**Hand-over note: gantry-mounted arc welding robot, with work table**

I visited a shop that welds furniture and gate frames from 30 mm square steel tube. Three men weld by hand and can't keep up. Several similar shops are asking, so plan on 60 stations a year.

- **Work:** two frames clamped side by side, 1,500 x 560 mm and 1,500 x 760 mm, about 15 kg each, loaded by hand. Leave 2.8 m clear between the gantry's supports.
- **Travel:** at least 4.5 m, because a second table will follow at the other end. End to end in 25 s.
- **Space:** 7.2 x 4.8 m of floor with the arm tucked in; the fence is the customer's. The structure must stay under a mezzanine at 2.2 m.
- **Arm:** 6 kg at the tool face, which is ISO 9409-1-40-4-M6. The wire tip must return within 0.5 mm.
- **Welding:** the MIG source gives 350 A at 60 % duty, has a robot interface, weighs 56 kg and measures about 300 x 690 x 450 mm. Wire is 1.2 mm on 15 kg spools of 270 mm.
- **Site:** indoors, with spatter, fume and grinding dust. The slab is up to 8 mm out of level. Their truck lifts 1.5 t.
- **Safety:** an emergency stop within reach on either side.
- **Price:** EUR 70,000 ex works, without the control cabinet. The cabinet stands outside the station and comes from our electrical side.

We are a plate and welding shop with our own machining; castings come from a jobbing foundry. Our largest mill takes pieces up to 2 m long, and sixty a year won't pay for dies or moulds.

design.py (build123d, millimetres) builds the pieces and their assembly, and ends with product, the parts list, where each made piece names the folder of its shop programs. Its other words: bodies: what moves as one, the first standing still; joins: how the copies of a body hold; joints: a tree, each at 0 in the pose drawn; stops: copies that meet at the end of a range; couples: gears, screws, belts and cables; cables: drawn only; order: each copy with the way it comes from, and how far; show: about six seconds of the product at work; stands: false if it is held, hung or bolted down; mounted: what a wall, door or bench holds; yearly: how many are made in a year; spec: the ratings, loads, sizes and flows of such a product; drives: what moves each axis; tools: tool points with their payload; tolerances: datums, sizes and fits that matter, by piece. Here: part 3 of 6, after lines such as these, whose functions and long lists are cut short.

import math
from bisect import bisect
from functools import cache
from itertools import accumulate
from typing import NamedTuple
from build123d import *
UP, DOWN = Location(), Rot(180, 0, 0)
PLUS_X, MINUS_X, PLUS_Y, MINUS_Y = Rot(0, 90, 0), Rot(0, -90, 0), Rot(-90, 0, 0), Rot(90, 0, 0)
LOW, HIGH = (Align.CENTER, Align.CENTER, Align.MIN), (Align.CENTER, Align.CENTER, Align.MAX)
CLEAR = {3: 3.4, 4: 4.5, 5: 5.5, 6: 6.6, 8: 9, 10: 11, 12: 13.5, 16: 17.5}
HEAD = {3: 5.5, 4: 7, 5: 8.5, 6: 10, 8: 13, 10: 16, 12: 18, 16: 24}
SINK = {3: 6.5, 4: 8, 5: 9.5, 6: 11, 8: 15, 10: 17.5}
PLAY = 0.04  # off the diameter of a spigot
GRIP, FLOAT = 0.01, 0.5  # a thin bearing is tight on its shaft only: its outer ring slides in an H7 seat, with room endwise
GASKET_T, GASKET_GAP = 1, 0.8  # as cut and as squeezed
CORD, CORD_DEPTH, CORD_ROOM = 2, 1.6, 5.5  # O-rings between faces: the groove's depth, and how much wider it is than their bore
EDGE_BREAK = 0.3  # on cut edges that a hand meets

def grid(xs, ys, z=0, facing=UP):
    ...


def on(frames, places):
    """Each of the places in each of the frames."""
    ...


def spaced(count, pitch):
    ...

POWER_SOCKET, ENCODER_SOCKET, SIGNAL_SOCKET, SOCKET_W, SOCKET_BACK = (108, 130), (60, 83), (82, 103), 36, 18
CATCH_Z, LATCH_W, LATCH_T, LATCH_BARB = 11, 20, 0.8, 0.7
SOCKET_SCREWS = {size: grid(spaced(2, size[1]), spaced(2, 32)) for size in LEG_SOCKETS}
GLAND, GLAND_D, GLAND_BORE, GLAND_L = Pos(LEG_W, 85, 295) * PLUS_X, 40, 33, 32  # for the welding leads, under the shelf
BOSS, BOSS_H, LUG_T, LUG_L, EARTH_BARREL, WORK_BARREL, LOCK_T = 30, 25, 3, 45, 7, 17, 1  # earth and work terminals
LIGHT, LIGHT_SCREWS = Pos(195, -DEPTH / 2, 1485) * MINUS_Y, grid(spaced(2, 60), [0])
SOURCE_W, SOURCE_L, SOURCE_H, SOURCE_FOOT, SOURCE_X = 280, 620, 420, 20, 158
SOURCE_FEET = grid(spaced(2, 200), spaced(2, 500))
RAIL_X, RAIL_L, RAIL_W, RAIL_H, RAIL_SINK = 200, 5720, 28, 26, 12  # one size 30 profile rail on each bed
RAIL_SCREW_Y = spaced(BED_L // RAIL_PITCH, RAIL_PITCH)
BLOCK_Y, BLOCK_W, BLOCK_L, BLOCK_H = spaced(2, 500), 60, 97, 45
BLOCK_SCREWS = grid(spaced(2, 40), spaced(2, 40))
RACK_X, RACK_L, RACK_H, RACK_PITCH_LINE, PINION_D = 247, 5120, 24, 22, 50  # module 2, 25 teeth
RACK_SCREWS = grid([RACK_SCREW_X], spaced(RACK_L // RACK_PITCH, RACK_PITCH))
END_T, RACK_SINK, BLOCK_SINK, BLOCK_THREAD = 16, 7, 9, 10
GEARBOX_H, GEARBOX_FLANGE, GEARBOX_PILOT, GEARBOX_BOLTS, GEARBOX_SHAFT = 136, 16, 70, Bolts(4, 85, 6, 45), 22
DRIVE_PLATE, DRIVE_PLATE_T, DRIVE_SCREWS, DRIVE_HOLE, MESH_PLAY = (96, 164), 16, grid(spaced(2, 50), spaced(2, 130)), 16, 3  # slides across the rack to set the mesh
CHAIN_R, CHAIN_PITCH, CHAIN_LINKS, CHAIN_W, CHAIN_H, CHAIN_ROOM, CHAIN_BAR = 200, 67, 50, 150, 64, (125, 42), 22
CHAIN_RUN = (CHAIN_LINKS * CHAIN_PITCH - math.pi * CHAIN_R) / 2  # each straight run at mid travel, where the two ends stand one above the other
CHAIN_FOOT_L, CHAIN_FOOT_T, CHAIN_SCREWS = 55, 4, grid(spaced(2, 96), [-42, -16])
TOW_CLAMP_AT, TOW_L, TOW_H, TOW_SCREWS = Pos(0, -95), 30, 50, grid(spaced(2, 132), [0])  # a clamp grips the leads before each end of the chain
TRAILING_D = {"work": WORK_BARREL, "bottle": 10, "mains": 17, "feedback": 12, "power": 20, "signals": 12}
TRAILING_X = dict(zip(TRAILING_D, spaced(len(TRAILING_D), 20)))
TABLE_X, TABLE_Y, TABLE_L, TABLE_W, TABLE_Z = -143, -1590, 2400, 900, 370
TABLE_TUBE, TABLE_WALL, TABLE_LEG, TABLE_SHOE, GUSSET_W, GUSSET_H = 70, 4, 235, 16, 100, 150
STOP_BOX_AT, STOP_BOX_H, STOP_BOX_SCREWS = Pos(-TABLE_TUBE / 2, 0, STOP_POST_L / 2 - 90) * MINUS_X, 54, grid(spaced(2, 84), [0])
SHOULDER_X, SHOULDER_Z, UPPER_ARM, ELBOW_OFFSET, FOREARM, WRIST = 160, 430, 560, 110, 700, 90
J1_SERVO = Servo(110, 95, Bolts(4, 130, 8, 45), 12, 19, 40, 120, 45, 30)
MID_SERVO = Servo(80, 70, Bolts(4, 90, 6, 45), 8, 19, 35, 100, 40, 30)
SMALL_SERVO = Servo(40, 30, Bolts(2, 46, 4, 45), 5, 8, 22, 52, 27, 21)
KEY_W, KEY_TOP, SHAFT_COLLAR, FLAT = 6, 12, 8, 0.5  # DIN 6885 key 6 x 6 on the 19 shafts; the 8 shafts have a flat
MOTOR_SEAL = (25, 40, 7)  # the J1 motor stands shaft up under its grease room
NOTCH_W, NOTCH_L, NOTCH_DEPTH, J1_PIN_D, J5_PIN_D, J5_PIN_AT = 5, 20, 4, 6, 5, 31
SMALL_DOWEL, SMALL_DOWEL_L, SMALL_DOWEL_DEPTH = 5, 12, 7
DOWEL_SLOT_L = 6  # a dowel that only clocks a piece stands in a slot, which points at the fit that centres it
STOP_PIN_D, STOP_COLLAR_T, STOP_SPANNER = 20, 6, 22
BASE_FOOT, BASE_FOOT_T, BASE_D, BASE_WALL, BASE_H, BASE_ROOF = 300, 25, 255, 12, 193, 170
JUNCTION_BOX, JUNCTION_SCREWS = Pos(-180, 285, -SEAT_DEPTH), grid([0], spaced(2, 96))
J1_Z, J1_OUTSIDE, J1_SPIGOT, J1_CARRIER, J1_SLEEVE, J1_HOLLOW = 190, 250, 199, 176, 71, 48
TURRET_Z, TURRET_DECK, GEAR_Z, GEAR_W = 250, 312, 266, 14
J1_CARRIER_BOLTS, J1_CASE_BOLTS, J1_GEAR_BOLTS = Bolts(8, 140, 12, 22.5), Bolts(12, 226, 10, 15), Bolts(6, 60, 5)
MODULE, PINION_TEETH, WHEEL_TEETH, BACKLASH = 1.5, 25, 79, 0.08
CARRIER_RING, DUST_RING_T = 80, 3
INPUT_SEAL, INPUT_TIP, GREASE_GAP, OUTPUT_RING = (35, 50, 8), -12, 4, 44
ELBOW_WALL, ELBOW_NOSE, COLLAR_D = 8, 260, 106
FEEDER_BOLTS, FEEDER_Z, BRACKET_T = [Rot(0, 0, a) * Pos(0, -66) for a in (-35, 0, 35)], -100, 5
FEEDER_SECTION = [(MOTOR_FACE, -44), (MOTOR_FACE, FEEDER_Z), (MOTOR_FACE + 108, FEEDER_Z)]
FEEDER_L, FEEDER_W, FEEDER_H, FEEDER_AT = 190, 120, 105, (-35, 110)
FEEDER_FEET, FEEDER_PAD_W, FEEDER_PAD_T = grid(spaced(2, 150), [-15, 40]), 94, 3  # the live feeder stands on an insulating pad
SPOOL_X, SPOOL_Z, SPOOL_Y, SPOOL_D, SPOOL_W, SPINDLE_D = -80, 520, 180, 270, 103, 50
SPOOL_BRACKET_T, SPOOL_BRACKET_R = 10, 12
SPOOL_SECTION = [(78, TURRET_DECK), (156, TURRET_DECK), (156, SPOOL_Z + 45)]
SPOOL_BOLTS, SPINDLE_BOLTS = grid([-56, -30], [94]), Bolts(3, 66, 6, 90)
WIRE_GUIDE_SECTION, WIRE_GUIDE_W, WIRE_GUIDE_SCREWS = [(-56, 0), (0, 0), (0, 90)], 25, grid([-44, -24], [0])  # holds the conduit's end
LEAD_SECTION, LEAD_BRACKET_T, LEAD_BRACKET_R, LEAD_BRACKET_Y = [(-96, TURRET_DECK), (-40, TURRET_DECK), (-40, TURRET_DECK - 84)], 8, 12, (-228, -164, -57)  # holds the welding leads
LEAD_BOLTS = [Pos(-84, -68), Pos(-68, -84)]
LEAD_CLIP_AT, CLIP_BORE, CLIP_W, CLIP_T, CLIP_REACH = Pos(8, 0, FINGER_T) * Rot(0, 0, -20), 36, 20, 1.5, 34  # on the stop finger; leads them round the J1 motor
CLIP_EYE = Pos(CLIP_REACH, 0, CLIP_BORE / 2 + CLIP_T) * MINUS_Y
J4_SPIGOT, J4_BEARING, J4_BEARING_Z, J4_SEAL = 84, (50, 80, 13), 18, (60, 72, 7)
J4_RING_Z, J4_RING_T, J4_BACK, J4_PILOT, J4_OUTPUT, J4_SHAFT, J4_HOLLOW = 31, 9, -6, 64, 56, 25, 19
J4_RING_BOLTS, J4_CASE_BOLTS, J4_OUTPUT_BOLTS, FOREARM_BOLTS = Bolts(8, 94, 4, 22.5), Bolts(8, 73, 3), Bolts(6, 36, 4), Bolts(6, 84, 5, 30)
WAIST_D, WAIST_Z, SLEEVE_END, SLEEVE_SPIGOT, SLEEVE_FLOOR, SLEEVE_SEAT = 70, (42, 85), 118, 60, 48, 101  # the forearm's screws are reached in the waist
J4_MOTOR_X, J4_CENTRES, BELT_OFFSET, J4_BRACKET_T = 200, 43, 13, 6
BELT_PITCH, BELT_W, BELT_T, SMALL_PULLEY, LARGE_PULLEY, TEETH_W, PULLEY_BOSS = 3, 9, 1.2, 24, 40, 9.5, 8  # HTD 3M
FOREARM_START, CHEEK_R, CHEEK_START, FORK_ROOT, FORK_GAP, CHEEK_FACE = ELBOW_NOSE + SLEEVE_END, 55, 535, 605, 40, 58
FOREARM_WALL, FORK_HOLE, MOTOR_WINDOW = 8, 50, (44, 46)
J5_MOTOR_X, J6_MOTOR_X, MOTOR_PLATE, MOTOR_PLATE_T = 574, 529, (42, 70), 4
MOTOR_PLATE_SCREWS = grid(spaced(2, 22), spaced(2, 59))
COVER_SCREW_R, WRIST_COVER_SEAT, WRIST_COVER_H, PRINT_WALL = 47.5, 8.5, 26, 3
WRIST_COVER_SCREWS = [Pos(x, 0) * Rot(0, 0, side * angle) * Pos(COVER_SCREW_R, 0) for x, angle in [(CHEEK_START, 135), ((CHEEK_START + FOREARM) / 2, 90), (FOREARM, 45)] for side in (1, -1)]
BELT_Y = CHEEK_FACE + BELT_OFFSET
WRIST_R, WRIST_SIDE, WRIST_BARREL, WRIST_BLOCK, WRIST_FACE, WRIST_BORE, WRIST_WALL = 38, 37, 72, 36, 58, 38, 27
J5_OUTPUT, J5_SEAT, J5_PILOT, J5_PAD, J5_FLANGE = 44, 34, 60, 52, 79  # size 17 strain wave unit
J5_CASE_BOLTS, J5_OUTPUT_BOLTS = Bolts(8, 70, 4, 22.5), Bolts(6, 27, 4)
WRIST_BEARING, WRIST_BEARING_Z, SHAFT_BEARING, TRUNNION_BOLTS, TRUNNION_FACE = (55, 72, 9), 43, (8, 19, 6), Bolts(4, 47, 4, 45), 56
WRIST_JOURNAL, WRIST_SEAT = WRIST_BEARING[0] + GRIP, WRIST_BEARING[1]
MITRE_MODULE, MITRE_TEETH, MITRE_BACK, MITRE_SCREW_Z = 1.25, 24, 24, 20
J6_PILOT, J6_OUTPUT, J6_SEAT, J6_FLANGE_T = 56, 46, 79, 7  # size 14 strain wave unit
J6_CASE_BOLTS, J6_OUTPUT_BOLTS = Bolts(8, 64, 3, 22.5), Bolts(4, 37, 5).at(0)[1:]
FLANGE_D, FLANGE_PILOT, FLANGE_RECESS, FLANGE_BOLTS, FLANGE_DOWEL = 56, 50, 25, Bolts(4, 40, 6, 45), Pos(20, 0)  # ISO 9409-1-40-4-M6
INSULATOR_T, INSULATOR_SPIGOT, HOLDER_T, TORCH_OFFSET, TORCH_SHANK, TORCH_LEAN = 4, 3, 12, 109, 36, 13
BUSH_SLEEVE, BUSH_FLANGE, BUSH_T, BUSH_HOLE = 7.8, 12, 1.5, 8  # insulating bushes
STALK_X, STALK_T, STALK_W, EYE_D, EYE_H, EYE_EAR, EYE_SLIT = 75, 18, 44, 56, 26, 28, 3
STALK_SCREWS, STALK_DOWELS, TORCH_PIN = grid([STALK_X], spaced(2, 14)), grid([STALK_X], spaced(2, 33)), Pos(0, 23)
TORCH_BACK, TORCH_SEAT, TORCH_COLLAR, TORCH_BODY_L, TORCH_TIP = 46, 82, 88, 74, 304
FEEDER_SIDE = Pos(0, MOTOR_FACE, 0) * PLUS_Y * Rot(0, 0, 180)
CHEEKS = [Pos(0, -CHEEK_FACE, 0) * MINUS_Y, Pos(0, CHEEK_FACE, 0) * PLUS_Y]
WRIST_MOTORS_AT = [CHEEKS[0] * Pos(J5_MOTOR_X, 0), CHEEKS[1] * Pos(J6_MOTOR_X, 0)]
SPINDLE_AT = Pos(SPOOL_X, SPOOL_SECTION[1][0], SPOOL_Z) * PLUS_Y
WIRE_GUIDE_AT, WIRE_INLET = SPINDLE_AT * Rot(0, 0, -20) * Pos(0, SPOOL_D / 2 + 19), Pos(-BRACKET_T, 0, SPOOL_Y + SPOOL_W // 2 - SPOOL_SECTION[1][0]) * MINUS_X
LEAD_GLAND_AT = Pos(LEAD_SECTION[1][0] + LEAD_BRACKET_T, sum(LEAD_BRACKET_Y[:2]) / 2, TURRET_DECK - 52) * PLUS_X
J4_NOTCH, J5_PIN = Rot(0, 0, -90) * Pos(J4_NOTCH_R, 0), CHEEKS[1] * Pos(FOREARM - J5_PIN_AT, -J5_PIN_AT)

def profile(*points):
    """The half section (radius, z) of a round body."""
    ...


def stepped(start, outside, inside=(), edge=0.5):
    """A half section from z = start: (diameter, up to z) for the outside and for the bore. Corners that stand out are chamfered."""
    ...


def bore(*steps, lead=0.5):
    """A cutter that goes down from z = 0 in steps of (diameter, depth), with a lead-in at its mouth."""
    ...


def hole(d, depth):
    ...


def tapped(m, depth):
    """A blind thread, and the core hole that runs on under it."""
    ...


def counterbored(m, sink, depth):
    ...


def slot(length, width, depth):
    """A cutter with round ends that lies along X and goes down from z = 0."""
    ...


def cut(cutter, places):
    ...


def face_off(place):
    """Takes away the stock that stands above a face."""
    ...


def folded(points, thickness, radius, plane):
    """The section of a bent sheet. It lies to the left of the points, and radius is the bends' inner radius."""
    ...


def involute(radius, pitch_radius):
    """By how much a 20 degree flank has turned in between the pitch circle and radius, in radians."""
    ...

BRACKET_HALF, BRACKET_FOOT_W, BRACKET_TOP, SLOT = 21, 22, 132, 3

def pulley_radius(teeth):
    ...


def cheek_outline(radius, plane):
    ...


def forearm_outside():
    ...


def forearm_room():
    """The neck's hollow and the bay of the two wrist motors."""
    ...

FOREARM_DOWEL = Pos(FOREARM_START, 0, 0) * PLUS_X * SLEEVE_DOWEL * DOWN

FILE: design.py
def make_forearm():
    back, through = Pos(FOREARM_START, 0, 0) * MINUS_X, CHEEK_FACE - FORK_GAP
    far, near = on(CHEEKS, [Pos(FOREARM, 0)])
    with BuildPart() as part:
        add(forearm_outside())
        add(forearm_room(), mode=Mode.SUBTRACT)
        for face in (back, *CHEEKS):
            face_off(face)
        sides = part.faces().filter_by(Plane.XZ).sort_by(Axis.Y)
        chamfer(sides[0].edges() + sides[-1].edges(), EDGE_BREAK)
        cut(bore((SLEEVE_SPIGOT, 6)), [back])
        cut(tapped(5, 16), on(back, FOREARM_BOLTS.at(0)))
        cut(hole(SMALL_DOWEL, SMALL_DOWEL_DEPTH), [FOREARM_DOWEL])
        cut(hole(J5_PIN_D, through), [J5_PIN])
        cut(bore((J5_FLANGE + 2, CHEEK_FACE - J5_PAD), (J5_PILOT, through)), [far])
        cut(hole(4, J5_PAD - FORK_GAP), on(far, J5_CASE_BOLTS.at(J5_PAD - CHEEK_FACE)))
        cut(bore((WRIST_SEAT, CHEEK_FACE - WRIST_BEARING_Z + FLOAT), (WRIST_BEARING[1] - 4, through)), [near])
        with BuildSketch(*[Plane(place) for place in WRIST_MOTORS_AT]):
            RectangleRounded(*MOTOR_WINDOW, 5)
        extrude(amount=-FOREARM_WALL - 4, mode=Mode.SUBTRACT)
        cut(tapped(4, 7), on(WRIST_MOTORS_AT, MOTOR_PLATE_SCREWS))
        cut(tapped(4, 8), on(CHEEKS, WRIST_COVER_SCREWS))
    return part.part


def make_motor_plate():
    """Its slots tension the belt."""
    with BuildPart() as part:
        with BuildSketch():
            RectangleRounded(*MOTOR_PLATE, 5)
            Circle(SMALL_SERVO.pilot / 2 + 0.1, mode=Mode.SUBTRACT)
            with Locations(*MOTOR_PLATE_SCREWS):
                SlotCenterToCenter(SLOT, CLEAR[4], mode=Mode.SUBTRACT)
        extrude(amount=MOTOR_PLATE_T)
        cut(hole(4, MOTOR_PLATE_T), SMALL_SERVO.bolts.at(MOTOR_PLATE_T))
    return part.part


def cover_room(plane):
    with BuildSketch() as room:
        add(cheek_outline(CHEEK_R - 2 - PRINT_WALL, Plane.XY))
        with Locations(*WRIST_COVER_SCREWS):
            Circle(5.2, mode=Mode.SUBTRACT)
    return plane * room.sketch


def make_wrist_gasket():
    with BuildPart() as part:
        extrude(cheek_outline(CHEEK_R - 2, Plane.XY), GASKET_T)
        extrude(cover_room(Plane.XY), GASKET_T, mode=Mode.SUBTRACT)
        cut(hole(CLEAR[4], GASKET_T), on(Pos(0, 0, GASKET_T), WRIST_COVER_SCREWS))
    return part.part


def make_wrist_cover():
    with BuildPart() as part:
        extrude(cheek_outline(CHEEK_R - 2, Plane.XY), WRIST_COVER_H)
        fillet(part.edges().group_by(Axis.Z)[-1], 14)
        with BuildPart(mode=Mode.SUBTRACT) as room:
            extrude(cheek_outline(CHEEK_R - 2 - PRINT_WALL, Plane.XY), WRIST_COVER_H - PRINT_WALL)
            fillet(room.edges().group_by(Axis.Z)[-1], 14 - PRINT_WALL)
            with BuildSketch():
                with Locations(*on(WRIST_COVER_SCREWS, [Pos(5, 0)])):
                    SlotCenterToCenter(10, 12)
            extrude(amount=WRIST_COVER_H, mode=Mode.SUBTRACT)
        seats = on(Pos(0, 0, WRIST_COVER_H), WRIST_COVER_SCREWS)
        cut(slot(2 * SINK[4], SINK[4], WRIST_COVER_H - WRIST_COVER_SEAT), on(seats, [Pos(SINK[4] / 2, 0)]))  # the heads' recesses run out through the rim
        cut(hole(CLEAR[4], WRIST_COVER_H), seats)
    return part.part


def make_wrist_body():
    """X is J6 and Y is J5."""
    front, far, near = Pos(WRIST_FACE, 0, 0) * PLUS_X, Pos(0, -WRIST_SIDE, 0) * MINUS_Y, Pos(0, WRIST_SIDE, 0) * PLUS_Y
    with BuildPart() as part:
        with BuildSketch(Plane.XZ):
            Circle(WRIST_R)
            split(bisect_by=Plane.YZ, keep=Keep.BOTTOM)
            Rectangle(WRIST_BLOCK, 2 * WRIST_R, align=(Align.MIN, Align.CENTER))
        extrude(amount=WRIST_SIDE, both=True)
        with BuildSketch(Plane.YZ.offset(WRIST_BLOCK)):
            Circle(WRIST_BARREL / 2)
        extrude(amount=WRIST_FACE - WRIST_BLOCK)
        cut(bore((WRIST_BORE, WRIST_SIDE + WRIST_WALL)), [near])
        cut(bore((J6_PILOT, WRIST_FACE - WRIST_BLOCK), (WRIST_BORE - 3, WRIST_FACE - 5)), [front])
        cut(bore((J5_OUTPUT, WRIST_SIDE - J5_SEAT)), [far])
        cut(hole(CLEAR[4], J5_SEAT - WRIST_WALL), on(MINUS_Y, J5_OUTPUT_BOLTS.at(J5_SEAT)))
        cut(tapped(4, 12), on(near, TRUNNION_BOLTS.at(0)))
        cut(hole(J5_PIN_D, 8), [near * Pos(J5_PIN_AT, -J5_PIN_AT)])
        cut(tapped(3, 10), on(front, J6_CASE_BOLTS.at(0)))
    return part.part


SHAFT_BEARINGS_Z = (MITRE_BACK, BELT_Y - PULLEY_BOSS - SHAFT_BEARING[2])


def make_trunnion():
    """Carries the wrist in the near cheek, and the J6 cross shaft inside."""
    lip = SHAFT_BEARINGS_Z[1] + SHAFT_BEARING[2]
    with BuildPart() as part:
        revolve(stepped(MITRE_BACK, [(WRIST_BORE - PLAY, WRIST_SIDE), (WRIST_JOURNAL, WRIST_BEARING_Z + WRIST_BEARING[2]), (WRIST_BEARING[0] + 4, TRUNNION_FACE), (28, lip + 2)],
                        [(SHAFT_BEARING[1] - GRIP, lip), (SHAFT_BEARING[1] - 3, lip + 2)]), Axis.Z)
        cut(hole(CLEAR[4], TRUNNION_FACE - WRIST_SIDE), TRUNNION_BOLTS.at(TRUNNION_FACE))
    return part.part


def make_bearing_spacer():
    length = SHAFT_BEARINGS_Z[1] - SHAFT_BEARINGS_Z[0] - SHAFT_BEARING[2]
    with BuildPart() as part:
        revolve(stepped(0, [(SHAFT_BEARING[1] - 0.2, length)], [(SHAFT_BEARING[1] - 3, length)], 0.3), Axis.Z)
    return part.part


SHAFT_ENDS, SHAFT_FLATS = (12, BELT_Y + 7), ((MITRE_SCREW_Z, 6), (BELT_Y, 8))


def make_cross_shaft():
    with BuildPart() as part:
        revolve(stepped(SHAFT_ENDS[0], [(SHAFT_BEARING[0] - PLAY, SHAFT_ENDS[1])]), Axis.Z)
        for z, length in SHAFT_FLATS:
            with Locations((SHAFT_BEARING[0] / 2, 0, z)):
                Box(2 * FLAT, 10, length, mode=Mode.SUBTRACT)
    return part.part


FLANGE_SINK = 5.5


def make_tool_flange():
    with BuildPart() as part:
        revolve(stepped(J6_SEAT - 2, [(FLANGE_D, WRIST - 6), (FLANGE_PILOT - PLAY / 2, WRIST)], [(J6_OUTPUT, J6_SEAT), (10, WRIST - 5), (FLANGE_RECESS, WRIST)]), Axis.Z)
        cut(counterbored(5, FLANGE_SINK, WRIST - J6_SEAT), on(Pos(0, 0, WRIST), J6_OUTPUT_BOLTS))
        cut(tapped(6, 8), FLANGE_BOLTS.at(WRIST))
        cut(hole(6, 7), [Pos(0, 0, WRIST) * FLANGE_DOWEL])
    return part.part


def make_insulator():
    """Its spigots centre the holder on the flange."""
    spigot = FLANGE_RECESS - PLAY
    with BuildPart() as part:
        revolve(stepped(-INSULATOR_SPIGOT, [(spigot, 0), (FLANGE_D + 4, INSULATOR_T), (spigot, INSULATOR_T + INSULATOR_SPIGOT)]), Axis.Z)
        cut(hole(CLEAR[6], INSULATOR_T), on(Pos(0, 0, INSULATOR_T), FLANGE_BOLTS.at(0) + [FLANGE_DOWEL]))
    return part.part


HOLDER_SINK, EYE_SCREW = 8, Pos(TORCH_OFFSET + EYE_EAR / 2, -EYE_D / 2 - 8, TORCH_SEAT - EYE_H / 2) * PLUS_X
HOLDER_SLOT, EYE_SLOT = Pos(0, 0, HOLDER_T) * STALK_DOWELS[1] * Rot(0, 0, 90), Pos(TORCH_OFFSET, 0, TORCH_SEAT) * TORCH_PIN * Rot(0, 0, 90)


def make_torch_holder():
    with BuildPart() as part:
        with BuildSketch():
            Circle(FLANGE_D / 2 + 2)
            with Locations((STALK_X, 0)):
                RectangleRounded(STALK_T, STALK_W, 3)
            make_hull()
        extrude(amount=HOLDER_T)
        cut(bore((FLANGE_RECESS, INSULATOR_SPIGOT + 0.5), lead=0), [DOWN])
        cut(bore((BUSH_FLANGE + 1, HOLDER_SINK), (BUSH_HOLE, HOLDER_T), lead=0), FLANGE_BOLTS.at(HOLDER_T))
        cut(hole(6, HOLDER_T - 4), [FLANGE_DOWEL * DOWN])  # blind, so that the dowel is captive
        cut(hole(CLEAR[6], HOLDER_T), on(Pos(0, 0, HOLDER_T), STALK_SCREWS))
        cut(hole(SMALL_DOWEL, SMALL_DOWEL_DEPTH), [Pos(0, 0, HOLDER_T) * STALK_DOWELS[0]])
        cut(slot(DOWEL_SLOT_L, SMALL_DOWEL, SMALL_DOWEL_DEPTH), [HOLDER_SLOT])
    return part.part


def make_torch_clamp():
    """A slit eye grips the torch's insulated shank, and a dowel in the shank's collar sets the way that the neck points."""
    with BuildPart() as part:
        with BuildSketch(Plane.XY.offset(TORCH_SEAT)) as outline:
            with Locations((STALK_X, 0)):
                RectangleRounded(STALK_T, STALK_W, 3)
            with Locations((TORCH_OFFSET, 0)):
                Circle(EYE_D / 2)
            make_hull()
            with Locations((TORCH_OFFSET, 0)):
                RectangleRounded(EYE_EAR, EYE_D / 2 + 15, 2, align=(Align.CENTER, Align.MAX))
            fillet([v for v in outline.vertices() if abs(abs(v.X - TORCH_OFFSET) - EYE_EAR / 2) < 0.01 and -EYE_D / 2 < v.Y < 0], 6)
            with Locations((TORCH_OFFSET, 0)):
                Rectangle(EYE_SLIT, EYE_D, align=(Align.CENTER, Align.MAX), mode=Mode.SUBTRACT)
        extrude(amount=-EYE_H)
        with BuildSketch(Plane.XY.offset(HOLDER_T)):
            with Locations((STALK_X, 0)):
                RectangleRounded(STALK_T, STALK_W, 3)
        extrude(amount=TORCH_SEAT - HOLDER_T)
        cut(bore((TORCH_SHANK, EYE_H)), [Pos(TORCH_OFFSET, 0, TORCH_SEAT)])
        cut(bore((CLEAR[6], EYE_EAR / 2), (6, EYE_EAR), lead=0), [EYE_SCREW])
        cut(tapped(6, 15), on(Pos(0, 0, HOLDER_T), on(STALK_SCREWS, [DOWN])))
        cut(hole(SMALL_DOWEL, SMALL_DOWEL_DEPTH), on(Pos(0, 0, HOLDER_T), on(STALK_DOWELS, [DOWN])))
        cut(slot(DOWEL_SLOT_L, SMALL_DOWEL, SMALL_DOWEL_DEPTH), [EYE_SLOT])
    return part.part


# ================================================================ brackets
def make_spool_bracket():
    (side, top), foot = SPOOL_SECTION[2], [p.position.X for p in SPOOL_BOLTS]
    with BuildPart() as part:
        extrude(folded(SPOOL_SECTION, SPOOL_BRACKET_T, SPOOL_BRACKET_R, Plane.YZ), 300, both=True)
        with BuildSketch(Plane.XZ) as outline:
            Polygon((foot[0] - 30, TURRET_DECK), (foot[1] + 14, TURRET_DECK), (foot[1] + 14, TURRET_DECK + 70), (SPOOL_X + 45, top - 3),
                    (SPOOL_X - 45, top - 3), (SPOOL_X - 45, SPOOL_Z - 30), (foot[0] - 30, TURRET_DECK + 50), align=None)
            fillet([v for v in outline.vertices() if v.Y > TURRET_DECK + 1], 22)
        extrude(amount=2 * side, both=True, mode=Mode.INTERSECT)
        cut(hole(CLEAR[8], SPOOL_BRACKET_T), on(Pos(0, 0, TURRET_DECK + SPOOL_BRACKET_T), SPOOL_BOLTS))
        cut(hole(6, SPOOL_BRACKET_T), on(SPINDLE_AT, SPINDLE_BOLTS.at(0)) + on(WIRE_GUIDE_AT, WIRE_GUIDE_SCREWS))
    return part.part


def make_wire_guide():
    with BuildPart() as part:
        extrude(folded(WIRE_GUIDE_SECTION, BRACKET_T, BRACKET_T + 1, Plane.XZ), WIRE_GUIDE_W / 2, both=True)
        cut(hole(CLEAR[6], BRACKET_T), on(Pos(0, 0, BRACKET_T), WIRE_GUIDE_SCREWS))
        cut(hole(12, BRACKET_T), [WIRE_INLET])
    return part.part


def make_lead_bracket():
    outside, tab, inside = LEAD_BRACKET_Y
    with BuildPart() as part:
        extrude(folded(LEAD_SECTION, LEAD_BRACKET_T, LEAD_BRACKET_R, Plane.XZ.offset(-outside)), inside - outside, dir=(0, 1, 0))
        with Locations((LEAD_SECTION[1][0] - LEAD_BRACKET_R - 2, tab, TURRET_DECK)):
            Box(60, 200, 200, align=(Align.MIN, Align.MIN, Align.CENTER), mode=Mode.SUBTRACT)
        cut(hole(CLEAR[8], LEAD_BRACKET_T), on(Pos(0, 0, TURRET_DECK + LEAD_BRACKET_T), LEAD_BOLTS))
        cut(hole(GLAND_D + 0.4, LEAD_BRACKET_T), [LEAD_GLAND_AT])
    return part.part


def make_feeder_bracket():
    with BuildPart() as part:
        with Locations((FEEDER_AT[0], 0, 0)):
            add(extrude(folded(FEEDER_SECTION, BRACKET_T, BRACKET_T + 1, Plane.YZ), FEEDER_L / 2, both=True, mode=Mode.PRIVATE))
        cut(hole(CLEAR[6], BRACKET_T), on(FEEDER_SIDE * Pos(0, 0, BRACKET_T), FEEDER_BOLTS))
        cut(hole(BUSH_HOLE, BRACKET_T), on(Pos(*FEEDER_AT, FEEDER_Z + BRACKET_T), FEEDER_FEET))
    return part.part


def make_feeder_pad():
    with BuildPart() as part:
        with BuildSketch():
            with Locations((0, FEEDER_W / 2)):
                RectangleRounded(FEEDER_L, FEEDER_PAD_W, 4, align=(Align.CENTER, Align.MAX))
            with Locations(*FEEDER_FEET):
                Circle(CLEAR[6] / 2, mode=Mode.SUBTRACT)
        extrude(amount=-FEEDER_PAD_T)
    return part.part


# ================================================================ bought: standard parts
KEY_SIZE = {3: 2.5, 4: 3, 5: 4, 6: 5, 8: 6, 10: 8, 12: 10, 16: 14}


def round_part(start, outside, inside=(), edge=0):
    with BuildPart() as part:
        revolve(stepped(start, outside, inside, edge), Axis.Z)
    return part.part


@cache
def make_screw(standard, m, length):
    """ISO4762 cap screw, ISO7380 button head or ISO4026 set screw."""
    r, tip = m / 2, min(0.12 * m, 0.6)
    head = {"ISO4762": [(r, 0), (HEAD[m] / 2, 0), (HEAD[m] / 2, 0.9 * m), (HEAD[m] / 2 - 0.1 * m, m), (0, m)],
            "ISO7380": [(r, 0), (0.93 * m, 0), (0.93 * m, 0.08 * m), (0.84 * m, 0.24 * m), (0.42 * m, 0.55 * m), (0, 0.55 * m)],
            "ISO4026": [(r, 0), (0, 0)]}[standard]
    key = KEY_SIZE[m] * {"ISO4762": 1, "ISO7380": 0.8, "ISO4026": 0.6}[standard]
    with BuildPart() as part:
        revolve(profile((0, -length), (r - tip, -length), (r, tip - length), *head), Axis.Z)
        with BuildSketch(Plane.XY.offset(head[-1][1])):
            RegularPolygon(key / 2, 6, major_radius=False)
        extrude(amount=-0.4 * m, mode=Mode.SUBTRACT)
    return part.part


def make_nut(m, flats, height):
    with BuildPart() as part:
        with BuildSketch():
            RegularPolygon(flats / 2, 6, major_radius=False)
            Circle(m / 2, mode=Mode.SUBTRACT)
        extrude(amount=height)
    return part.part


def make_bearing(size, inner):
    """The inner or outer ring, without balls and seals"""
    d, outside, width = size
    split = d + 0.32 * (outside - d)
    return round_part(0, [(split, width)], [(d, width)]) if inner else round_part(0, [(outside, width)], [(split + 0.1, width)])


def make_floating_bearing(size, inner):
    """Only its balls hold the outer ring endwise. They are drawn as one bead on the inner ring"""
    d, outside, width = size
    ball = (outside - d) / 4
    with BuildPart() as part:
        add(make_bearing(size, inner))
        with Locations((0, 0, width / 2)):
            Torus((d + outside) / 4, ball / 2 + (0 if inner else 0.05), mode=Mode.ADD if inner else Mode.SUBTRACT)
    return part.part


def make_lip_seal(size):
    d, outside, width = size
    with BuildPart() as part:
        revolve(profile((outside / 2, 0), (outside / 2, width), (outside / 2 - 1.5, width), (outside / 2 - 1.5, 2), (d / 2 + 2.5, 2), (d / 2 + 2, width - 1),
                        (d / 2, width - 1.5), (d / 2, width - 2.5), (d / 2 + 1, 0)), Axis.Z)
    return part.part


def make_o_ring(spigot):
    with BuildPart() as part:
        Torus((spigot - 2) / 2, 1.5)
    return part.part


def make_face_ring(d):
    """Squeezed by a fifth between a face and the floor of its groove."""
    with BuildPart() as part:
        Torus((d + CORD) / 2, CORD / 2)
    return part.part


def face_groove(d, place):
    cut(round_part(-CORD_DEPTH, [(d + CORD_ROOM, 0)], [(d, 0)]), [place])


def make_washer(d, outside, thickness):
    return round_part(0, [(outside, thickness)], [(d, thickness)])


def make_lug(barrel_d):
    """Its barrel points to +X."""
    with BuildPart() as part:
        with BuildSketch():
            SlotCenterToCenter(8, 20)
            Circle(10.5 / 2, mode=Mode.SUBTRACT)
        extrude(amount=LUG_T)
        with Locations(Pos(LUG_L, 0, barrel_d / 2) * PLUS_X):
            Cylinder(barrel_d / 2, LUG_L - 11, align=HIGH)
    return part.part


def make_buffer(d, length, m, stud):
    return round_part(-stud, [(m, 0), (d, length)], edge=1)


def make_buffer_sleeve(d, length):
    return round_part(STOP_COLLAR_T, [(d, length)], [(STOP_PIN_D, length)])


def groove(spigot, z):
    """Cuts the groove for a 3 mm O-ring into a spigot."""
    revolve(stepped(z - 2, [(spigot + 1, z + 2)], [(spigot - 5, z + 2)], 0), Axis.Z, mode=Mode.SUBTRACT)


def make_belt(first, second, centres):
    """Round two pulleys along X, on the tips of their teeth; its own teeth are left off"""
    def loop(grow):
        a, b = pulley_radius(first) + grow, pulley_radius(second) + grow
        lean = math.asin((a - b) / centres)
        c, s = math.cos(lean), math.sin(lean)
        with BuildSketch() as outline:
            with BuildLine():
                ThreePointArc((a * s, a * c), (-a, 0), (a * s, -a * c))
                ThreePointArc((centres + b * s, -b * c), (centres + b, 0), (centres + b * s, b * c))
                for side in (1, -1):
                    Line((a * s, side * a * c), (centres + b * s, side * b * c))
            make_face()
        return outline.sketch
    with BuildPart() as part:
        extrude(loop(BELT_T), BELT_W / 2, both=True)
        extrude(loop(0), BELT_W / 2, both=True, mode=Mode.SUBTRACT)
    return part.part


def make_mitre_gear():
    """The pitch cone's tip is the origin, and a gap lies on +X."""
    radius, slant = MITRE_MODULE * MITRE_TEETH / 2, math.sqrt(0.5)
    cone, inner = radius / slant, 0.72

    def at(height):
        return Vector(radius + height * slant, 0, radius - height * slant)
    tip, root = at(MITRE_MODULE), at(-1.6 * MITRE_MODULE)
    heights = [MITRE_MODULE * h for h in (-1.25, -0.5, 0, 0.5, 1.3)]
    halves = [(cone + h) * ((math.pi * MITRE_MODULE / 4 + BACKLASH) / cone + involute(cone + h, cone)) for h in heights]
    gap = [at(h) + Vector(0, side * w, 0) for side in (1, -1) for h, w in list(zip(heights, halves))[::side]]
    with BuildPart() as part:
        revolve(profile((4, root.Z * inner), (root.X * inner, root.Z * inner), (tip.X * inner, tip.Z * inner), (tip.X, tip.Z), (root.X, root.Z), (10, root.Z),
                        (10, MITRE_BACK - 1), (5.5, MITRE_BACK - 1), (5.5, MITRE_BACK), (4, MITRE_BACK)), Axis.Z)
        cut(Solid.make_loft([Wire.make_polygon([p * k for p in gap]) for k in (0.6, 1.1)], True), [Rot(0, 0, 360 * k / MITRE_TEETH) for k in range(MITRE_TEETH)])
        cut(hole(3, 10), [Pos(10, 0, MITRE_SCREW_Z) * PLUS_X])
    return part.part


# ================================================================ bought: servo motors; Z = 0 is the flange's face and the shaft points up
def servo_outline(servo, z):
    with BuildSketch(Plane.XY.offset(z)) as outline:
        Rectangle(servo.square, servo.square)
        with Locations(*servo.bolts._replace(count=4).at(0)):
            with Locations(*grid([servo.square / 4], [0])):
                SlotCenterToCenter(servo.square / 2, HEAD[servo.bolts.m] + 2, mode=Mode.SUBTRACT)
    return outline.sketch


def servo_journal(servo):
    return servo.shaft + 6


def make_stator(servo):
    with BuildPart() as part:
        with BuildSketch():
            RectangleRounded(servo.square, servo.square, servo.square / 12)
        extrude(amount=-servo.flange)
        extrude(servo_outline(servo, -servo.flange), servo.flange - servo.stator)
        Cylinder(servo.pilot / 2 - PLAY / 2, servo.flange / 3, align=LOW)
        cut(hole(CLEAR[servo.bolts.m], servo.flange), servo.bolts.at(0))
        revolve(stepped(-servo.stator, [(servo_journal(servo) + 0.1, 6 - servo.stator), (servo.square / 2 + 1, -servo.flange - 4), (servo_journal(servo) + 0.1, 10)], edge=0), Axis.Z, mode=Mode.SUBTRACT)
    return part.part


def make_j1_stator():
    with BuildPart() as part:
        add(make_stator(J1_SERVO))
        cut(hole(*MOTOR_SEAL[1:]), [Pos(0, 0, J1_SERVO.flange / 3)])
    return part.part


def make_rotor(servo):
    keyed, tail = servo.shaft > 10, -servo.stator - servo.brake
    with BuildPart() as part:
        revolve(stepped(tail - 8, [(6, tail + 5), (servo.square / 2, tail + 9), (servo.shaft, -servo.stator), (servo_journal(servo), 6.5 - servo.stator), (servo.square / 2, -servo.flange - 4.5),
                                   (servo_journal(servo), SHAFT_COLLAR if keyed else 1), (servo.shaft, servo.shaft_length)], edge=0), Axis.Z)
        if keyed:
            with Locations((0, 0, SHAFT_COLLAR + 2)):
                Box(KEY_TOP, KEY_W, 22, align=(Align.MIN, Align.CENTER, Align.MIN))
            cut(hole(6, 19), [Pos(0, 0, servo.shaft_length)])
        else:
            shaft_flat(servo.shaft, BELT_OFFSET)
    return part.part


def shaft_flat(d, z):
    with Locations((d / 2, 0, z)):
        Box(2 * FLAT, d, 8, mode=Mode.SUBTRACT)


PLUG_L = 22


def power_plug(servo):
    """The end of the keyed plug for motor and brake; the small motors have it on the encoder's cap, within their square."""
    if servo is SMALL_SERVO:
        return encoder_plug(servo) * Pos(-10, 0)
    return Pos(servo.square / 2 + PLUG_L, 0, -servo.stator - servo.brake / 2) * PLUS_X


def encoder_plug(servo):
    return Pos(servo.square / 2, 0, -servo.stator - servo.brake - (15 if servo is SMALL_SERVO else servo.encoder / 2)) * PLUS_X


def make_brake(servo):
    """Spring-applied, 24 V."""
    tail = -servo.stator - servo.brake
    with BuildPart() as part:
        extrude(servo_outline(servo, -servo.stator), -servo.brake)
        revolve(stepped(tail, [(7, tail + 4), (servo.square / 2 + 2, tail + 10), (servo.shaft + 2, -servo.stator)], edge=0), Axis.Z, mode=Mode.SUBTRACT)
        if servo.square > 40:
            with Locations(power_plug(servo) * Pos(0, 0, -PLUG_L)):
                Box(28, 28, 4, align=LOW)
                Cylinder(11, PLUG_L, align=LOW)
    return part.part


def make_encoder(servo):
    top, radius = -servo.stator - servo.brake, 0.36 * servo.square
    with BuildPart() as part:
        with Locations((0, 0, top)):
            Cylinder(radius, servo.encoder, align=HIGH)
        fillet(part.edges().sort_by(Axis.Z)[0], servo.square / 20)
        if servo.square > 40:
            with Locations(encoder_plug(servo)):
                Cylinder(servo.encoder / 4, servo.square / 4, align=HIGH)
        else:
            for place, width in ((power_plug(servo), 18), (encoder_plug(servo), 14)):
                with Locations(place):
                    Box(8, width, 10, align=HIGH)
        cut(hole(radius, 10), [Pos(0, 0, top)])
    return part.part


# ================================================================ bought: reducers, without their teeth, pins and bearings
J1_CASE_Z, J1_SEAT_Z, J1_TOP = BASE_H + 4, TURRET_Z - 41, GEAR_Z - 10


def make_j1_case():
    with BuildPart() as part:
        revolve(stepped(J1_CASE_Z, [(J1_OUTSIDE, TURRET_Z), (J1_SPIGOT - PLAY, TURRET_Z + 12)], [(J1_CARRIER + 0.1, 215), (J1_CARRIER + 10.1, 240), (J1_CARRIER + 0.1, TURRET_Z + 12)]), Axis.Z)
        cut(counterbored(10, J1_SEAT_Z - J1_CASE_Z, TURRET_Z - J1_CASE_Z), J1_CASE_BOLTS.at(J1_CASE_Z, DOWN))
        groove(J1_SPIGOT, TURRET_Z + 6)
    return part.part


def make_j1_carrier():
    with BuildPart() as part:
        revolve(stepped(J1_Z, [(J1_CARRIER - PLAY, 215.1), (J1_CARRIER + 10, 239.9), (J1_CARRIER, J1_TOP)], [(J1_SLEEVE + 0.1, 214.9), (J1_SLEEVE + 8.1, 235.1), (J1_SLEEVE + 0.1, J1_TOP)], 0), Axis.Z)
        cut(hole(12, 24), J1_CARRIER_BOLTS.at(J1_Z, DOWN))
        face_groove(CARRIER_RING, Pos(0, 0, J1_Z) * DOWN)
    return part.part


def make_j1_input():
    with BuildPart() as part:
        revolve(stepped(J1_Z + 10, [(J1_SLEEVE, 215), (J1_SLEEVE + 8, 235), (J1_SLEEVE, GEAR_Z + 3)], [(J1_HOLLOW, GEAR_Z + 3)], 0), Axis.Z)
        cut(hole(5, 14), J1_GEAR_BOLTS.at(GEAR_Z + 3))
    return part.part


def make_cycloid_case(gear):
    stub = gear.height - 4
    with BuildPart() as part:
        revolve(stepped(-gear.spigot_length, [(gear.spigot - PLAY, 0), (gear.outside, gear.flange), (gear.spigot - 1, stub)],
                        [(gear.output + 0.1, -15), (gear.output + 8.1, 15), (gear.output + 0.1, stub)]), Axis.Z)
        cut(hole(CLEAR[gear.case_bolts.m], gear.flange), gear.case_bolts.at(gear.flange))
        groove(gear.spigot, -8)
    return part.part


def make_cycloid_output(gear):
    with BuildPart() as part:
        revolve(stepped(2 - gear.spigot_length, [(gear.output, -14.9), (gear.output + 8, 14.9), (gear.output - PLAY, gear.height)], [(20.1, gear.height)], 0), Axis.Z)
        cut(hole(gear.output_bolts.m, 22), gear.output_bolts.at(gear.height))
        face_groove(OUTPUT_RING, Pos(0, 0, gear.height))
    return part.part


def make_cycloid_input(gear, servo):
    """The long input gear that comes with the reducer, keyed to the motor's shaft."""
    start, socket = gear.motor_z + SHAFT_COLLAR, gear.motor_z + servo.shaft_length + 1
    with BuildPart() as part:
        revolve(stepped(start, [(INPUT_SEAL[0], -gear.spigot_length - 1), (20, INPUT_TIP)], [(servo.shaft, socket), (CLEAR[6], INPUT_TIP)]), Axis.Z)
        with Locations((0, 0, start)):
            Box(KEY_TOP + 0.3, KEY_W, 26, align=(Align.MIN, Align.CENTER, Align.MIN), mode=Mode.SUBTRACT)
    return part.part


J4_CASE_Z, J4_PULLEY_Z = J4_BACK - 8, J4_MOTOR_X + BELT_OFFSET - ELBOW_NOSE


def make_j4_case():
    with BuildPart() as part:
        revolve(stepped(-34, [(J4_PILOT, J4_CASE_Z), (80, J4_BACK), (J4_PILOT - PLAY, 9)], [(J4_SHAFT + 0.1, -29), (J4_OUTPUT + 0.1, 9)]), Axis.Z)
        cut(hole(CLEAR[3], 8), J4_CASE_BOLTS.at(J4_BACK))
    return part.part


def make_j4_output():
    with BuildPart() as part:
        revolve(stepped(-28.9, [(J4_OUTPUT, J4_BEARING_Z)], [(48.1, -14), (J4_SHAFT + 0.1, J4_BEARING_Z)]), Axis.Z)
        cut(hole(4, 13), J4_OUTPUT_BOLTS.at(J4_BEARING_Z))
    return part.part


def make_j4_generator():
    with BuildPart() as part:
        revolve(stepped(J4_PULLEY_Z - PULLEY_BOSS, [(J4_SHAFT, -28.9), (48, -14.1), (J4_SHAFT, J4_BEARING_Z - 2)], [(J4_HOLLOW, J4_BEARING_Z - 2)], 0), Axis.Z)
        shaft_flat(J4_SHAFT, J4_PULLEY_Z)
    return part.part


def make_j5_case():
    with BuildPart() as part:
        revolve(stepped(FORK_GAP + 1, [(J5_PILOT - PLAY, J5_PAD), (J5_FLANGE, CHEEK_FACE), (50, BELT_Y - PULLEY_BOSS - 0.5)], [(J5_OUTPUT + 0.1, 43), (J5_OUTPUT + 6.1, 50), (J5_OUTPUT + 0.1, 56), (8.1, BELT_Y - PULLEY_BOSS - 0.5)]), Axis.Z)
        cut(hole(CLEAR[4], CHEEK_FACE - J5_PAD), J5_CASE_BOLTS.at(CHEEK_FACE))
    return part.part


def make_j5_output():
    with BuildPart() as part:
        revolve(stepped(J5_SEAT, [(J5_OUTPUT - PLAY, 43.1), (J5_OUTPUT + 6, 49.9), (J5_OUTPUT, 55.5)], [(8.1, 47), (38.1, 55.5)], 0), Axis.Z)
        cut(hole(4, 11), J5_OUTPUT_BOLTS.at(J5_SEAT, DOWN))
    return part.part


def make_j5_generator():
    with BuildPart() as part:
        revolve(stepped(40, [(8, 47.1), (38, 55.9), (8, SHAFT_ENDS[1])], edge=0), Axis.Z)
        shaft_flat(8, BELT_Y)
    return part.part


def make_j6_case():
    top = WRIST_FACE + J6_FLANGE_T
    with BuildPart() as part:
        revolve(stepped(MITRE_BACK + 0.5, [(24, WRIST_BLOCK + 1), (J6_PILOT - PLAY, WRIST_FACE), (WRIST_BARREL, top), (54, J6_SEAT - 3)],
                        [(8.1, 42), (J6_OUTPUT + 0.1, 60), (J6_OUTPUT + 4.1, 70), (J6_OUTPUT + 0.1, J6_SEAT - 3)]), Axis.Z)
        cut(hole(CLEAR[3], J6_FLANGE_T), J6_CASE_BOLTS.at(top))
    return part.part


def make_j6_output():
    with BuildPart() as part:
        revolve(stepped(42.5, [(J6_OUTPUT, 60.1), (J6_OUTPUT + 4, 69.9), (J6_OUTPUT - PLAY, J6_SEAT)], [(36.1, 54), (0, J6_SEAT)], 0), Axis.Z)
        cut(hole(5, 11), on(Pos(0, 0, J6_SEAT), J6_OUTPUT_BOLTS))
    return part.part


def make_j6_generator():
    with BuildPart() as part:
        revolve(stepped(SHAFT_ENDS[0], [(8, 42.1), (36, 53.9)], edge=0), Axis.Z)
        shaft_flat(8, MITRE_SCREW_Z)
    return part.part

# ================================================================ bought: travel axis
# Z = 0 is the gearbox's face. The teeth lie next to the shaft's shoulder, where the gearbox's taper rollers bear 5.5 kN
PINION_TOP, PINION_HUB_L = RACK_H - BLOCK_H, 12
PINION_Z = PINION_TOP - RACK_H - PINION_HUB_L
PINION_SCREW_Z, SHAFT_KEY = PINION_HUB_L / 2, GEARBOX_SHAFT / 2 + 2.5


def make_gearbox_case():
    with BuildPart() as part:
        revolve(stepped(2 - DRIVE_PLATE_T, [(GEARBOX_PILOT - PLAY, GEARBOX_H - 20)]), Axis.Z)
        for z, height in ((0, GEARBOX_FLANGE), (GEARBOX_H - 20, 20)):
            with BuildSketch(Plane.XY.offset(z)):
                RectangleRounded(MID_SERVO.square, MID_SERVO.square, 6)
            extrude(amount=height)
        cut(bore((MID_SERVO.pilot, 4), (40.1, 48), (50.1, 90), (30.1, GEARBOX_H + DRIVE_PLATE_T), lead=0), [Pos(0, 0, GEARBOX_H)])
        cut(hole(6, 14), MID_SERVO.bolts.at(GEARBOX_H))
        cut(hole(CLEAR[6], GEARBOX_FLANGE), GEARBOX_BOLTS.at(GEARBOX_FLANGE))
    return part.part


def make_gearbox_output():
    with BuildPart() as part:
        revolve(stepped(PINION_Z, [(GEARBOX_SHAFT, PINION_TOP), (30, GEARBOX_H - 89.9), (50, GEARBOX_H - 48.1)], edge=0), Axis.Z)
        shaft_flat(GEARBOX_SHAFT, PINION_Z + PINION_SCREW_Z)
        with Locations((0, 0, PINION_Z + 4)):
            Box(SHAFT_KEY, KEY_W, 28, align=(Align.MAX, Align.CENTER, Align.MIN))  # DIN 6885 key 6 x 6 x 28
    return part.part


def make_gearbox_input():
    """The sun gear's hub, on the motor's keyed shaft."""
    with BuildPart() as part:
        revolve(stepped(SHAFT_COLLAR, [(40, 47.9)], [(MID_SERVO.shaft, MID_SERVO.shaft_length + 1), (0, 47.9)], 0), Axis.Z)
        with Locations((0, 0, SHAFT_COLLAR)):
            Box(KEY_TOP + 0.3, KEY_W, 26, align=(Align.MIN, Align.CENTER, Align.MIN), mode=Mode.SUBTRACT)
    return part.part


def make_travel_pinion():
    """The key carries the torque, and a set screw holds it on. Drawn at its pitch circle"""
    length = PINION_HUB_L + RACK_H
    with BuildPart() as part:
        revolve(stepped(0, [(42, PINION_HUB_L), (PINION_D - 0.4, length)], [(GEARBOX_SHAFT, length)]), Axis.Z)
        cut(hole(6, 21), [Pos(21, 0, PINION_SCREW_Z) * PLUS_X])
        Box(SHAFT_KEY + 0.3, KEY_W, length, align=(Align.MAX, Align.CENTER, Align.MIN), mode=Mode.SUBTRACT)
    return part.part


def make_rack():
    """X = 0 is its back and Z = 0 its top. Butted lengths, drawn as one bar up to the pitch line"""
    with BuildPart() as part:
        Box(RACK_PITCH_LINE, RACK_L, RACK_H, align=(Align.MIN, Align.CENTER, Align.MAX))
        cut(counterbored(6, RACK_SINK, RACK_H), RACK_SCREWS)
    return part.part


def rail_section(grow=0):
    w = RAIL_W / 2 + grow
    half = [(w, -grow), (w, 11 + grow), (w - 3, 14 + grow / 2), (w - 3, 18 - grow / 2), (w, 21 - grow), (w, RAIL_H + grow)]
    with BuildSketch(Plane.XZ) as outline:
        Polygon(*half, *[(-x, z) for x, z in half[::-1]], align=None)
    return outline.sketch


def make_guide_rail():
    with BuildPart() as part:
        extrude(rail_section(), RAIL_L / 2, both=True)
        cut(counterbored(8, RAIL_SINK, RAIL_H), grid([0], RAIL_SCREW_Y, RAIL_H))
    return part.part


def make_guide_block():
    with BuildPart() as part:
        with Locations((0, 0, BLOCK_H)):
            Box(BLOCK_W, BLOCK_L, BLOCK_H - 6, align=HIGH)
        extrude(rail_section(0.04), BLOCK_L, both=True, mode=Mode.SUBTRACT)
        cut(hole(8, BLOCK_THREAD), on(Pos(0, 0, BLOCK_H), BLOCK_SCREWS))
    return part.part


def make_levelling_foot():
    height = TABLE_Z - TABLE_TUBE - TABLE_LEG - TABLE_SHOE
    return round_part(-height, [(70, 12 - height), (24, 22 - height), (16, 40)], edge=2)


# ================================================================ bought: welding gear, electrics and clamps
def box_part(width, length, height, radius, align=LOW):
    with BuildPart() as part:
        Box(width, length, height, align=align)
        fillet(part.edges(), radius)
    return part.part


CORNER, SOURCE_FRONT, SOURCE_SOCKETS = (38, 60, 150), Pos(0, SOURCE_L / 2, 0) * PLUS_Y, grid(spaced(3, 66), [-70], 22)
SOURCE_GAS, SOURCE_INTERFACE = SOURCE_FRONT * Pos(-33, -44, 22), Pos(-60, -SOURCE_L / 2 - 22, 330) * MINUS_Y
SOURCE_MAINS, SOURCE_BOTTLE = SOURCE_INTERFACE * Pos(0, -130), SOURCE_INTERFACE * Pos(50, -160)


def make_source_case():
    """Z = 0 is the shelf; its front looks toward +Y."""
    front = SOURCE_FRONT
    with BuildPart() as part:
        with Locations((0, 0, SOURCE_FOOT)):
            add(box_part(SOURCE_W, SOURCE_L, SOURCE_H, 6))
        with Locations(*SOURCE_FEET):
            Cylinder(20, SOURCE_FOOT + 1, align=LOW)
        cut(hole(8, 17), on(SOURCE_FEET, [DOWN]))
        with Locations(*on(front, grid([0], [-125 - 24 * k for k in range(6)]))):
            Box(SOURCE_W - 16, 12, 16, align=LOW)  # louvres
        with Locations(*on(front, SOURCE_SOCKETS)):
            Cylinder(17, 22, align=HIGH)  # feeder control, welding current and work return
        for port, radius in ((SOURCE_GAS, 6), (SOURCE_INTERFACE, 14), (SOURCE_MAINS, 16), (SOURCE_BOTTLE, 7)):
            with Locations(port):
                Cylinder(radius, 22, align=HIGH)
        with Locations(*on(front, [Pos(0, 14 - SOURCE_FOOT - SOURCE_H)])):
            Box(SOURCE_W - 2 * CORNER[0] + 10, 18, 30, align=LOW)  # handle
        with Locations(*SOURCE_CORNERS):
            add(SOURCE_BUMPERS[0], mode=Mode.SUBTRACT)
        with Locations(*SOURCE_TOES):
            add(SOURCE_BUMPERS[1], mode=Mode.SUBTRACT)
    return part.part


SOURCE_BUMPERS = [box_part(CORNER[0], CORNER[1], CORNER[2], 9, HIGH), box_part(CORNER[0], CORNER[1], 86, 9)]
SOURCE_CORNERS = grid(spaced(2, SOURCE_W - CORNER[0] + 12), spaced(2, SOURCE_L + 4), SOURCE_FOOT + SOURCE_H + 4)
SOURCE_TOES = grid(spaced(2, SOURCE_W - CORNER[0] + 12), spaced(2, SOURCE_L + 4), SOURCE_FOOT - 4)


def make_source_panel():
    with BuildPart() as part:
        Box(180, 120, 6, align=LOW)
        with Locations((-55, 22)):
            Cylinder(17, 24, align=LOW)
        with Locations(*grid([-10, 14, 38, 62], [28])):
            Cylinder(6, 9, align=LOW)
        with Locations((22, -14, 6)):
            Box(104, 30, 2, mode=Mode.SUBTRACT)
    return part.part


def make_light_case():
    with BuildPart() as part:
        with Locations((0, -75, 20)):
            add(box_part(180, 135, 40, 5))
        with Locations((0, -4, 0)):
            Box(90, 28, 4, align=LOW)
        with Locations((0, -15, 0)):
            Box(90, 6, 24, align=LOW)
        cut(hole(CLEAR[5], 4), on(Pos(0, 0, 4), LIGHT_SCREWS))
    return part.part


def make_socket(size):
    """Keyed panel socket."""
    length, pitch = size
    with BuildPart() as part:
        Box(pitch + 10, SOCKET_W + 7, 4, align=LOW)
        with Locations((0, 0, -SOCKET_BACK)):
            add(box_part(length - 1, SOCKET_W - 1, SOCKET_BACK + 28, 3))
        with Locations((0, 0, 28)):
            Box(length - 10, SOCKET_W - 10, 14, align=HIGH, mode=Mode.SUBTRACT)
        with Locations((length / 2 - 6, 6, 14)):
            Box(4, 4, 14, align=LOW)
        with Locations((0, 0, CATCH_Z)):
            Box(LATCH_W, SOCKET_W + 8, 2, align=LOW)  # the plug's latches hook under it
        cut(hole(CLEAR[4], 4), on(Pos(0, 0, 4), SOCKET_SCREWS[size]))
    return part.part


HOOD_H = 84


def make_plug(size):
    """Z = 0 is its socket's seat. The cable enters at -X, and a spring latch lies on each long side."""
    wall, inner = SOCKET_W / 2 + 3, SOCKET_W / 2 + 4.2
    latch = [(wall, HOOD_H - 8), (inner + LATCH_T, HOOD_H - 8), (inner + LATCH_T, CATCH_Z - 4), (inner, CATCH_Z - 4),
             (inner - LATCH_BARB, CATCH_Z - 1), (inner - LATCH_BARB, CATCH_Z), (inner, CATCH_Z), (inner, HOOD_H - 12), (wall, HOOD_H - 12)]
    with BuildPart() as part:
        with Locations((0, 0, 22)):
            add(box_part(size[0] + 11, SOCKET_W + 7, HOOD_H - 22, 5))
        with Locations((0, 0, -SOCKET_BACK)):
            add(box_part(size[0] - 1, SOCKET_W - 1, SOCKET_BACK + 28, 3), mode=Mode.SUBTRACT)
        with Locations(plug_inlet(size)):
            Cylinder(15, 16, align=HIGH)
        with BuildSketch(Plane.YZ):
            Polygon(*latch[::-1], align=None)
            mirror(about=Plane.YZ)
        extrude(amount=LATCH_W / 2, both=True)
    return part.part


def plug_inlet(size):
    return Pos(-size[0] / 2 - 20, 0, HOOD_H - 20) * MINUS_X


def make_gland():
    return round_part(-16, [(GLAND_D, 0), (50, 8), (45, GLAND_L)], [(GLAND_BORE, GLAND_L)], 1)


def make_lead_clip():
    """Z = 0 is the seat of its tab. The leads are loose in its eye, so that they twist on through it."""
    with BuildPart() as part:
        with BuildSketch():
            with Locations((-CLIP_W / 2, 0)):
                Rectangle(CLIP_REACH + CLIP_W / 2, CLIP_W, align=(Align.MIN, Align.CENTER))
            Circle(CLEAR[8] / 2, mode=Mode.SUBTRACT)
        extrude(amount=2 * CLIP_T)
        with Locations(CLIP_EYE):
            Cylinder(CLIP_BORE / 2 + CLIP_T, CLIP_W)
            Cylinder(CLIP_BORE / 2, CLIP_W, mode=Mode.SUBTRACT)
    return part.part


def make_tow_clamp():
    """Grips the work return, the controller's three cables, the mains lead and the gas hose. Its two halves are drawn as one"""
    with BuildPart() as part:
        add(box_part(CHAIN_W, TOW_L, TOW_H, 3))
        for name, d in TRAILING_D.items():
            cut(hole(d, TOW_L), [Pos(TRAILING_X[name], TOW_L / 2, CHAIN_H / 2) * PLUS_Y])
        cut(hole(CLEAR[6], TOW_H), on(Pos(0, 0, TOW_H), TOW_SCREWS))
    return part.part


def chain_pivot(k):
    """Counted from the fixed end; Y runs along the chain, and Z points into its bend."""
    bent = max(k * CHAIN_PITCH - CHAIN_RUN, 0)
    return Pos(0, k * CHAIN_PITCH - bent, CHAIN_H / 2 + CHAIN_R) * Rot(math.degrees(bent / CHAIN_R), 0, 0) * Pos(0, 0, -CHAIN_R)


def make_chain_run(moving):
    """Half of the energy chain, from an end bracket on Z = 0 to the middle of the bend.
    The chain is one, and its bend rolls at half the portal's speed; it is drawn as two stiff halves, without its separators"""
    with BuildPart() as part:
        for (width, height), mode in (((CHAIN_W, CHAIN_H), Mode.ADD), (CHAIN_ROOM, Mode.SUBTRACT)):
            with BuildSketch(Plane.YZ):
                with Locations((CHAIN_RUN, CHAIN_H / 2 + CHAIN_R)):
                    Circle(CHAIN_R + height / 2)
                    Circle(CHAIN_R - height / 2, mode=Mode.SUBTRACT)
                    Rectangle(2 * CHAIN_R, 2 * CHAIN_R, align=(Align.MIN, Align.MAX), mode=Mode.INTERSECT)
                with Locations((0, CHAIN_H / 2)):
                    Rectangle(CHAIN_RUN, height, align=(Align.MIN, Align.CENTER))
            extrude(amount=width / 2, both=True, mode=mode)
        with Locations(*[chain_pivot(k) for k in range(1, CHAIN_LINKS // 2)]):
            Box(CHAIN_ROOM[0], CHAIN_PITCH - CHAIN_BAR, 2 * CHAIN_H, mode=Mode.SUBTRACT)  # between the crossbars
            with Locations((0, 0, CHAIN_H / 4)):
                Box(CHAIN_W, 4, CHAIN_H / 2, align=LOW, mode=Mode.SUBTRACT)  # between the side links
        if moving:
            mirror(about=Plane.XY.offset(CHAIN_H / 2), mode=Mode.REPLACE)
        with Locations((0, -CHAIN_FOOT_L / 2, 0)):
            Box(CHAIN_W, CHAIN_FOOT_L, CHAIN_H, align=LOW)
            with Locations((0, 0, CHAIN_FOOT_T)):
                Box(CHAIN_ROOM[0], CHAIN_FOOT_L, CHAIN_H, align=LOW, mode=Mode.SUBTRACT)
        cut(hole(CLEAR[6], CHAIN_FOOT_T), on(Pos(0, 0, CHAIN_FOOT_T), CHAIN_SCREWS))
    return part.part


def make_stop_box():
    """Z = 0 is its back."""
    with BuildPart() as part:
        add(box_part(64, 64, STOP_BOX_H, 5))
        Box(100, 20, 4, align=LOW)
        cut(hole(CLEAR[4], 4), on(Pos(0, 0, 4), STOP_BOX_SCREWS))
    return part.part


def make_junction_box():
    with BuildPart() as part:
        add(box_part(90, 80, 44, 10))
        Box(24, 112, 4, align=LOW)
        cut(hole(CLEAR[5], 4), on(Pos(0, 0, 4), JUNCTION_SCREWS))
    return part.part


FEEDER_OUTLET, FEEDER_INLET = Pos(FEEDER_L / 2 + 12, 35, 52) * PLUS_X, Pos(-FEEDER_L / 2 - 12, 35, 52) * MINUS_X
FEEDER_PORTS = {name: (Pos(x, FEEDER_W / 2 + 12, z) * PLUS_Y, radius) for name, x, z, radius in [("weld", -70, 60, 12), ("gas", -48, 44, 5), ("feed", -46, 72, 9), ("crash", -64, 84, 5)]}


def make_feeder():
    """Z = 0 is its foot; the wire enters at -X and the torch cable leaves at +X."""
    with BuildPart() as part:
        add(box_part(FEEDER_L, FEEDER_W, FEEDER_H, 8))
        with Locations((0, 0, 16)):
            Box(FEEDER_L - 16, FEEDER_W - 50, FEEDER_H - 24, align=LOW, mode=Mode.SUBTRACT)
        with Locations(*on(Pos(0, 0, 52), grid([-22, 22], [FEEDER_W / 2 - 24], facing=PLUS_Y))):
            with GridLocations(1, 38, 1, 2):
                Cylinder(18, 16, align=HIGH)  # feed and pressure rolls
        for port, radius in ((FEEDER_OUTLET, 16), (FEEDER_INLET, 7), *FEEDER_PORTS.values()):
            with Locations(port):
                Cylinder(radius, 12, align=HIGH)
        with Locations((-30, 0, FEEDER_H)):
            Cylinder(14, 12, align=LOW)  # roll pressure knob
        cut(hole(6, 13), [Pos(p.position.X, -p.position.Y) * DOWN for p in FEEDER_FEET])
    return part.part


SPOOL_START, SPOOL_FLANGE = SPOOL_Y - SPOOL_SECTION[1][0], 6


def make_spindle():
    """With a friction brake inside and a threaded nose for its nut."""
    with BuildPart() as part:
        revolve(stepped(0, [(82, 6), (44, SPOOL_START - 6), (84, SPOOL_START), (SPINDLE_D, SPOOL_START + SPOOL_W), (36, SPOOL_START + SPOOL_W + 14)], edge=1), Axis.Z)
        cut(hole(CLEAR[6], 6), SPINDLE_BOLTS.at(6))
        cut(hole(11, 6), SPINDLE_BOLTS.at(SPOOL_START))
    return part.part


def make_spool():
    with BuildPart() as part:
        revolve(stepped(0, [(SPOOL_D, SPOOL_FLANGE), (140, SPOOL_W - SPOOL_FLANGE), (SPOOL_D, SPOOL_W)], [(SPINDLE_D + 2, SPOOL_W)], 1), Axis.Z)
        with BuildSketch(Plane.XY.offset(SPOOL_W)):
            Circle(SPOOL_D / 2 - 12)
            Circle(44, mode=Mode.SUBTRACT)
            with PolarLocations(0, 6):
                Rectangle(SPOOL_D, 5, mode=Mode.SUBTRACT)
        extrude(amount=-3, mode=Mode.SUBTRACT)
    return part.part


TORCH_KINK = Pos(0, 0, TORCH_COLLAR + 5) * Rot(0, TORCH_LEAN, 0)


def make_torch_shank():
    """Z = 0 is the holder's back; the cable enters from behind."""
    with BuildPart() as part:
        revolve(stepped(TORCH_BACK, [(TORCH_SHANK, TORCH_SEAT), (EYE_D, TORCH_COLLAR)], [(8, TORCH_COLLAR)], 1), Axis.Z)
        cut(hole(SMALL_DOWEL, TORCH_COLLAR - TORCH_SEAT), [Pos(0, 0, TORCH_COLLAR) * TORCH_PIN])
    return part.part


def make_torch_body():
    """With the collision switch."""
    with BuildPart() as part:
        with Locations(TORCH_KINK):
            add(round_part(-12, [(36, 14), (28, 24), (34, TORCH_BODY_L - 24), (24, TORCH_BODY_L)], edge=1.5))
        with Locations((0, 0, TORCH_COLLAR)):
            Box(60, 60, 30, align=HIGH, mode=Mode.SUBTRACT)
        with Locations(TORCH_KINK * Pos(20, 0, TORCH_BODY_L - 36)):
            Box(16, 20, 22)  # neck clamp
    return part.part
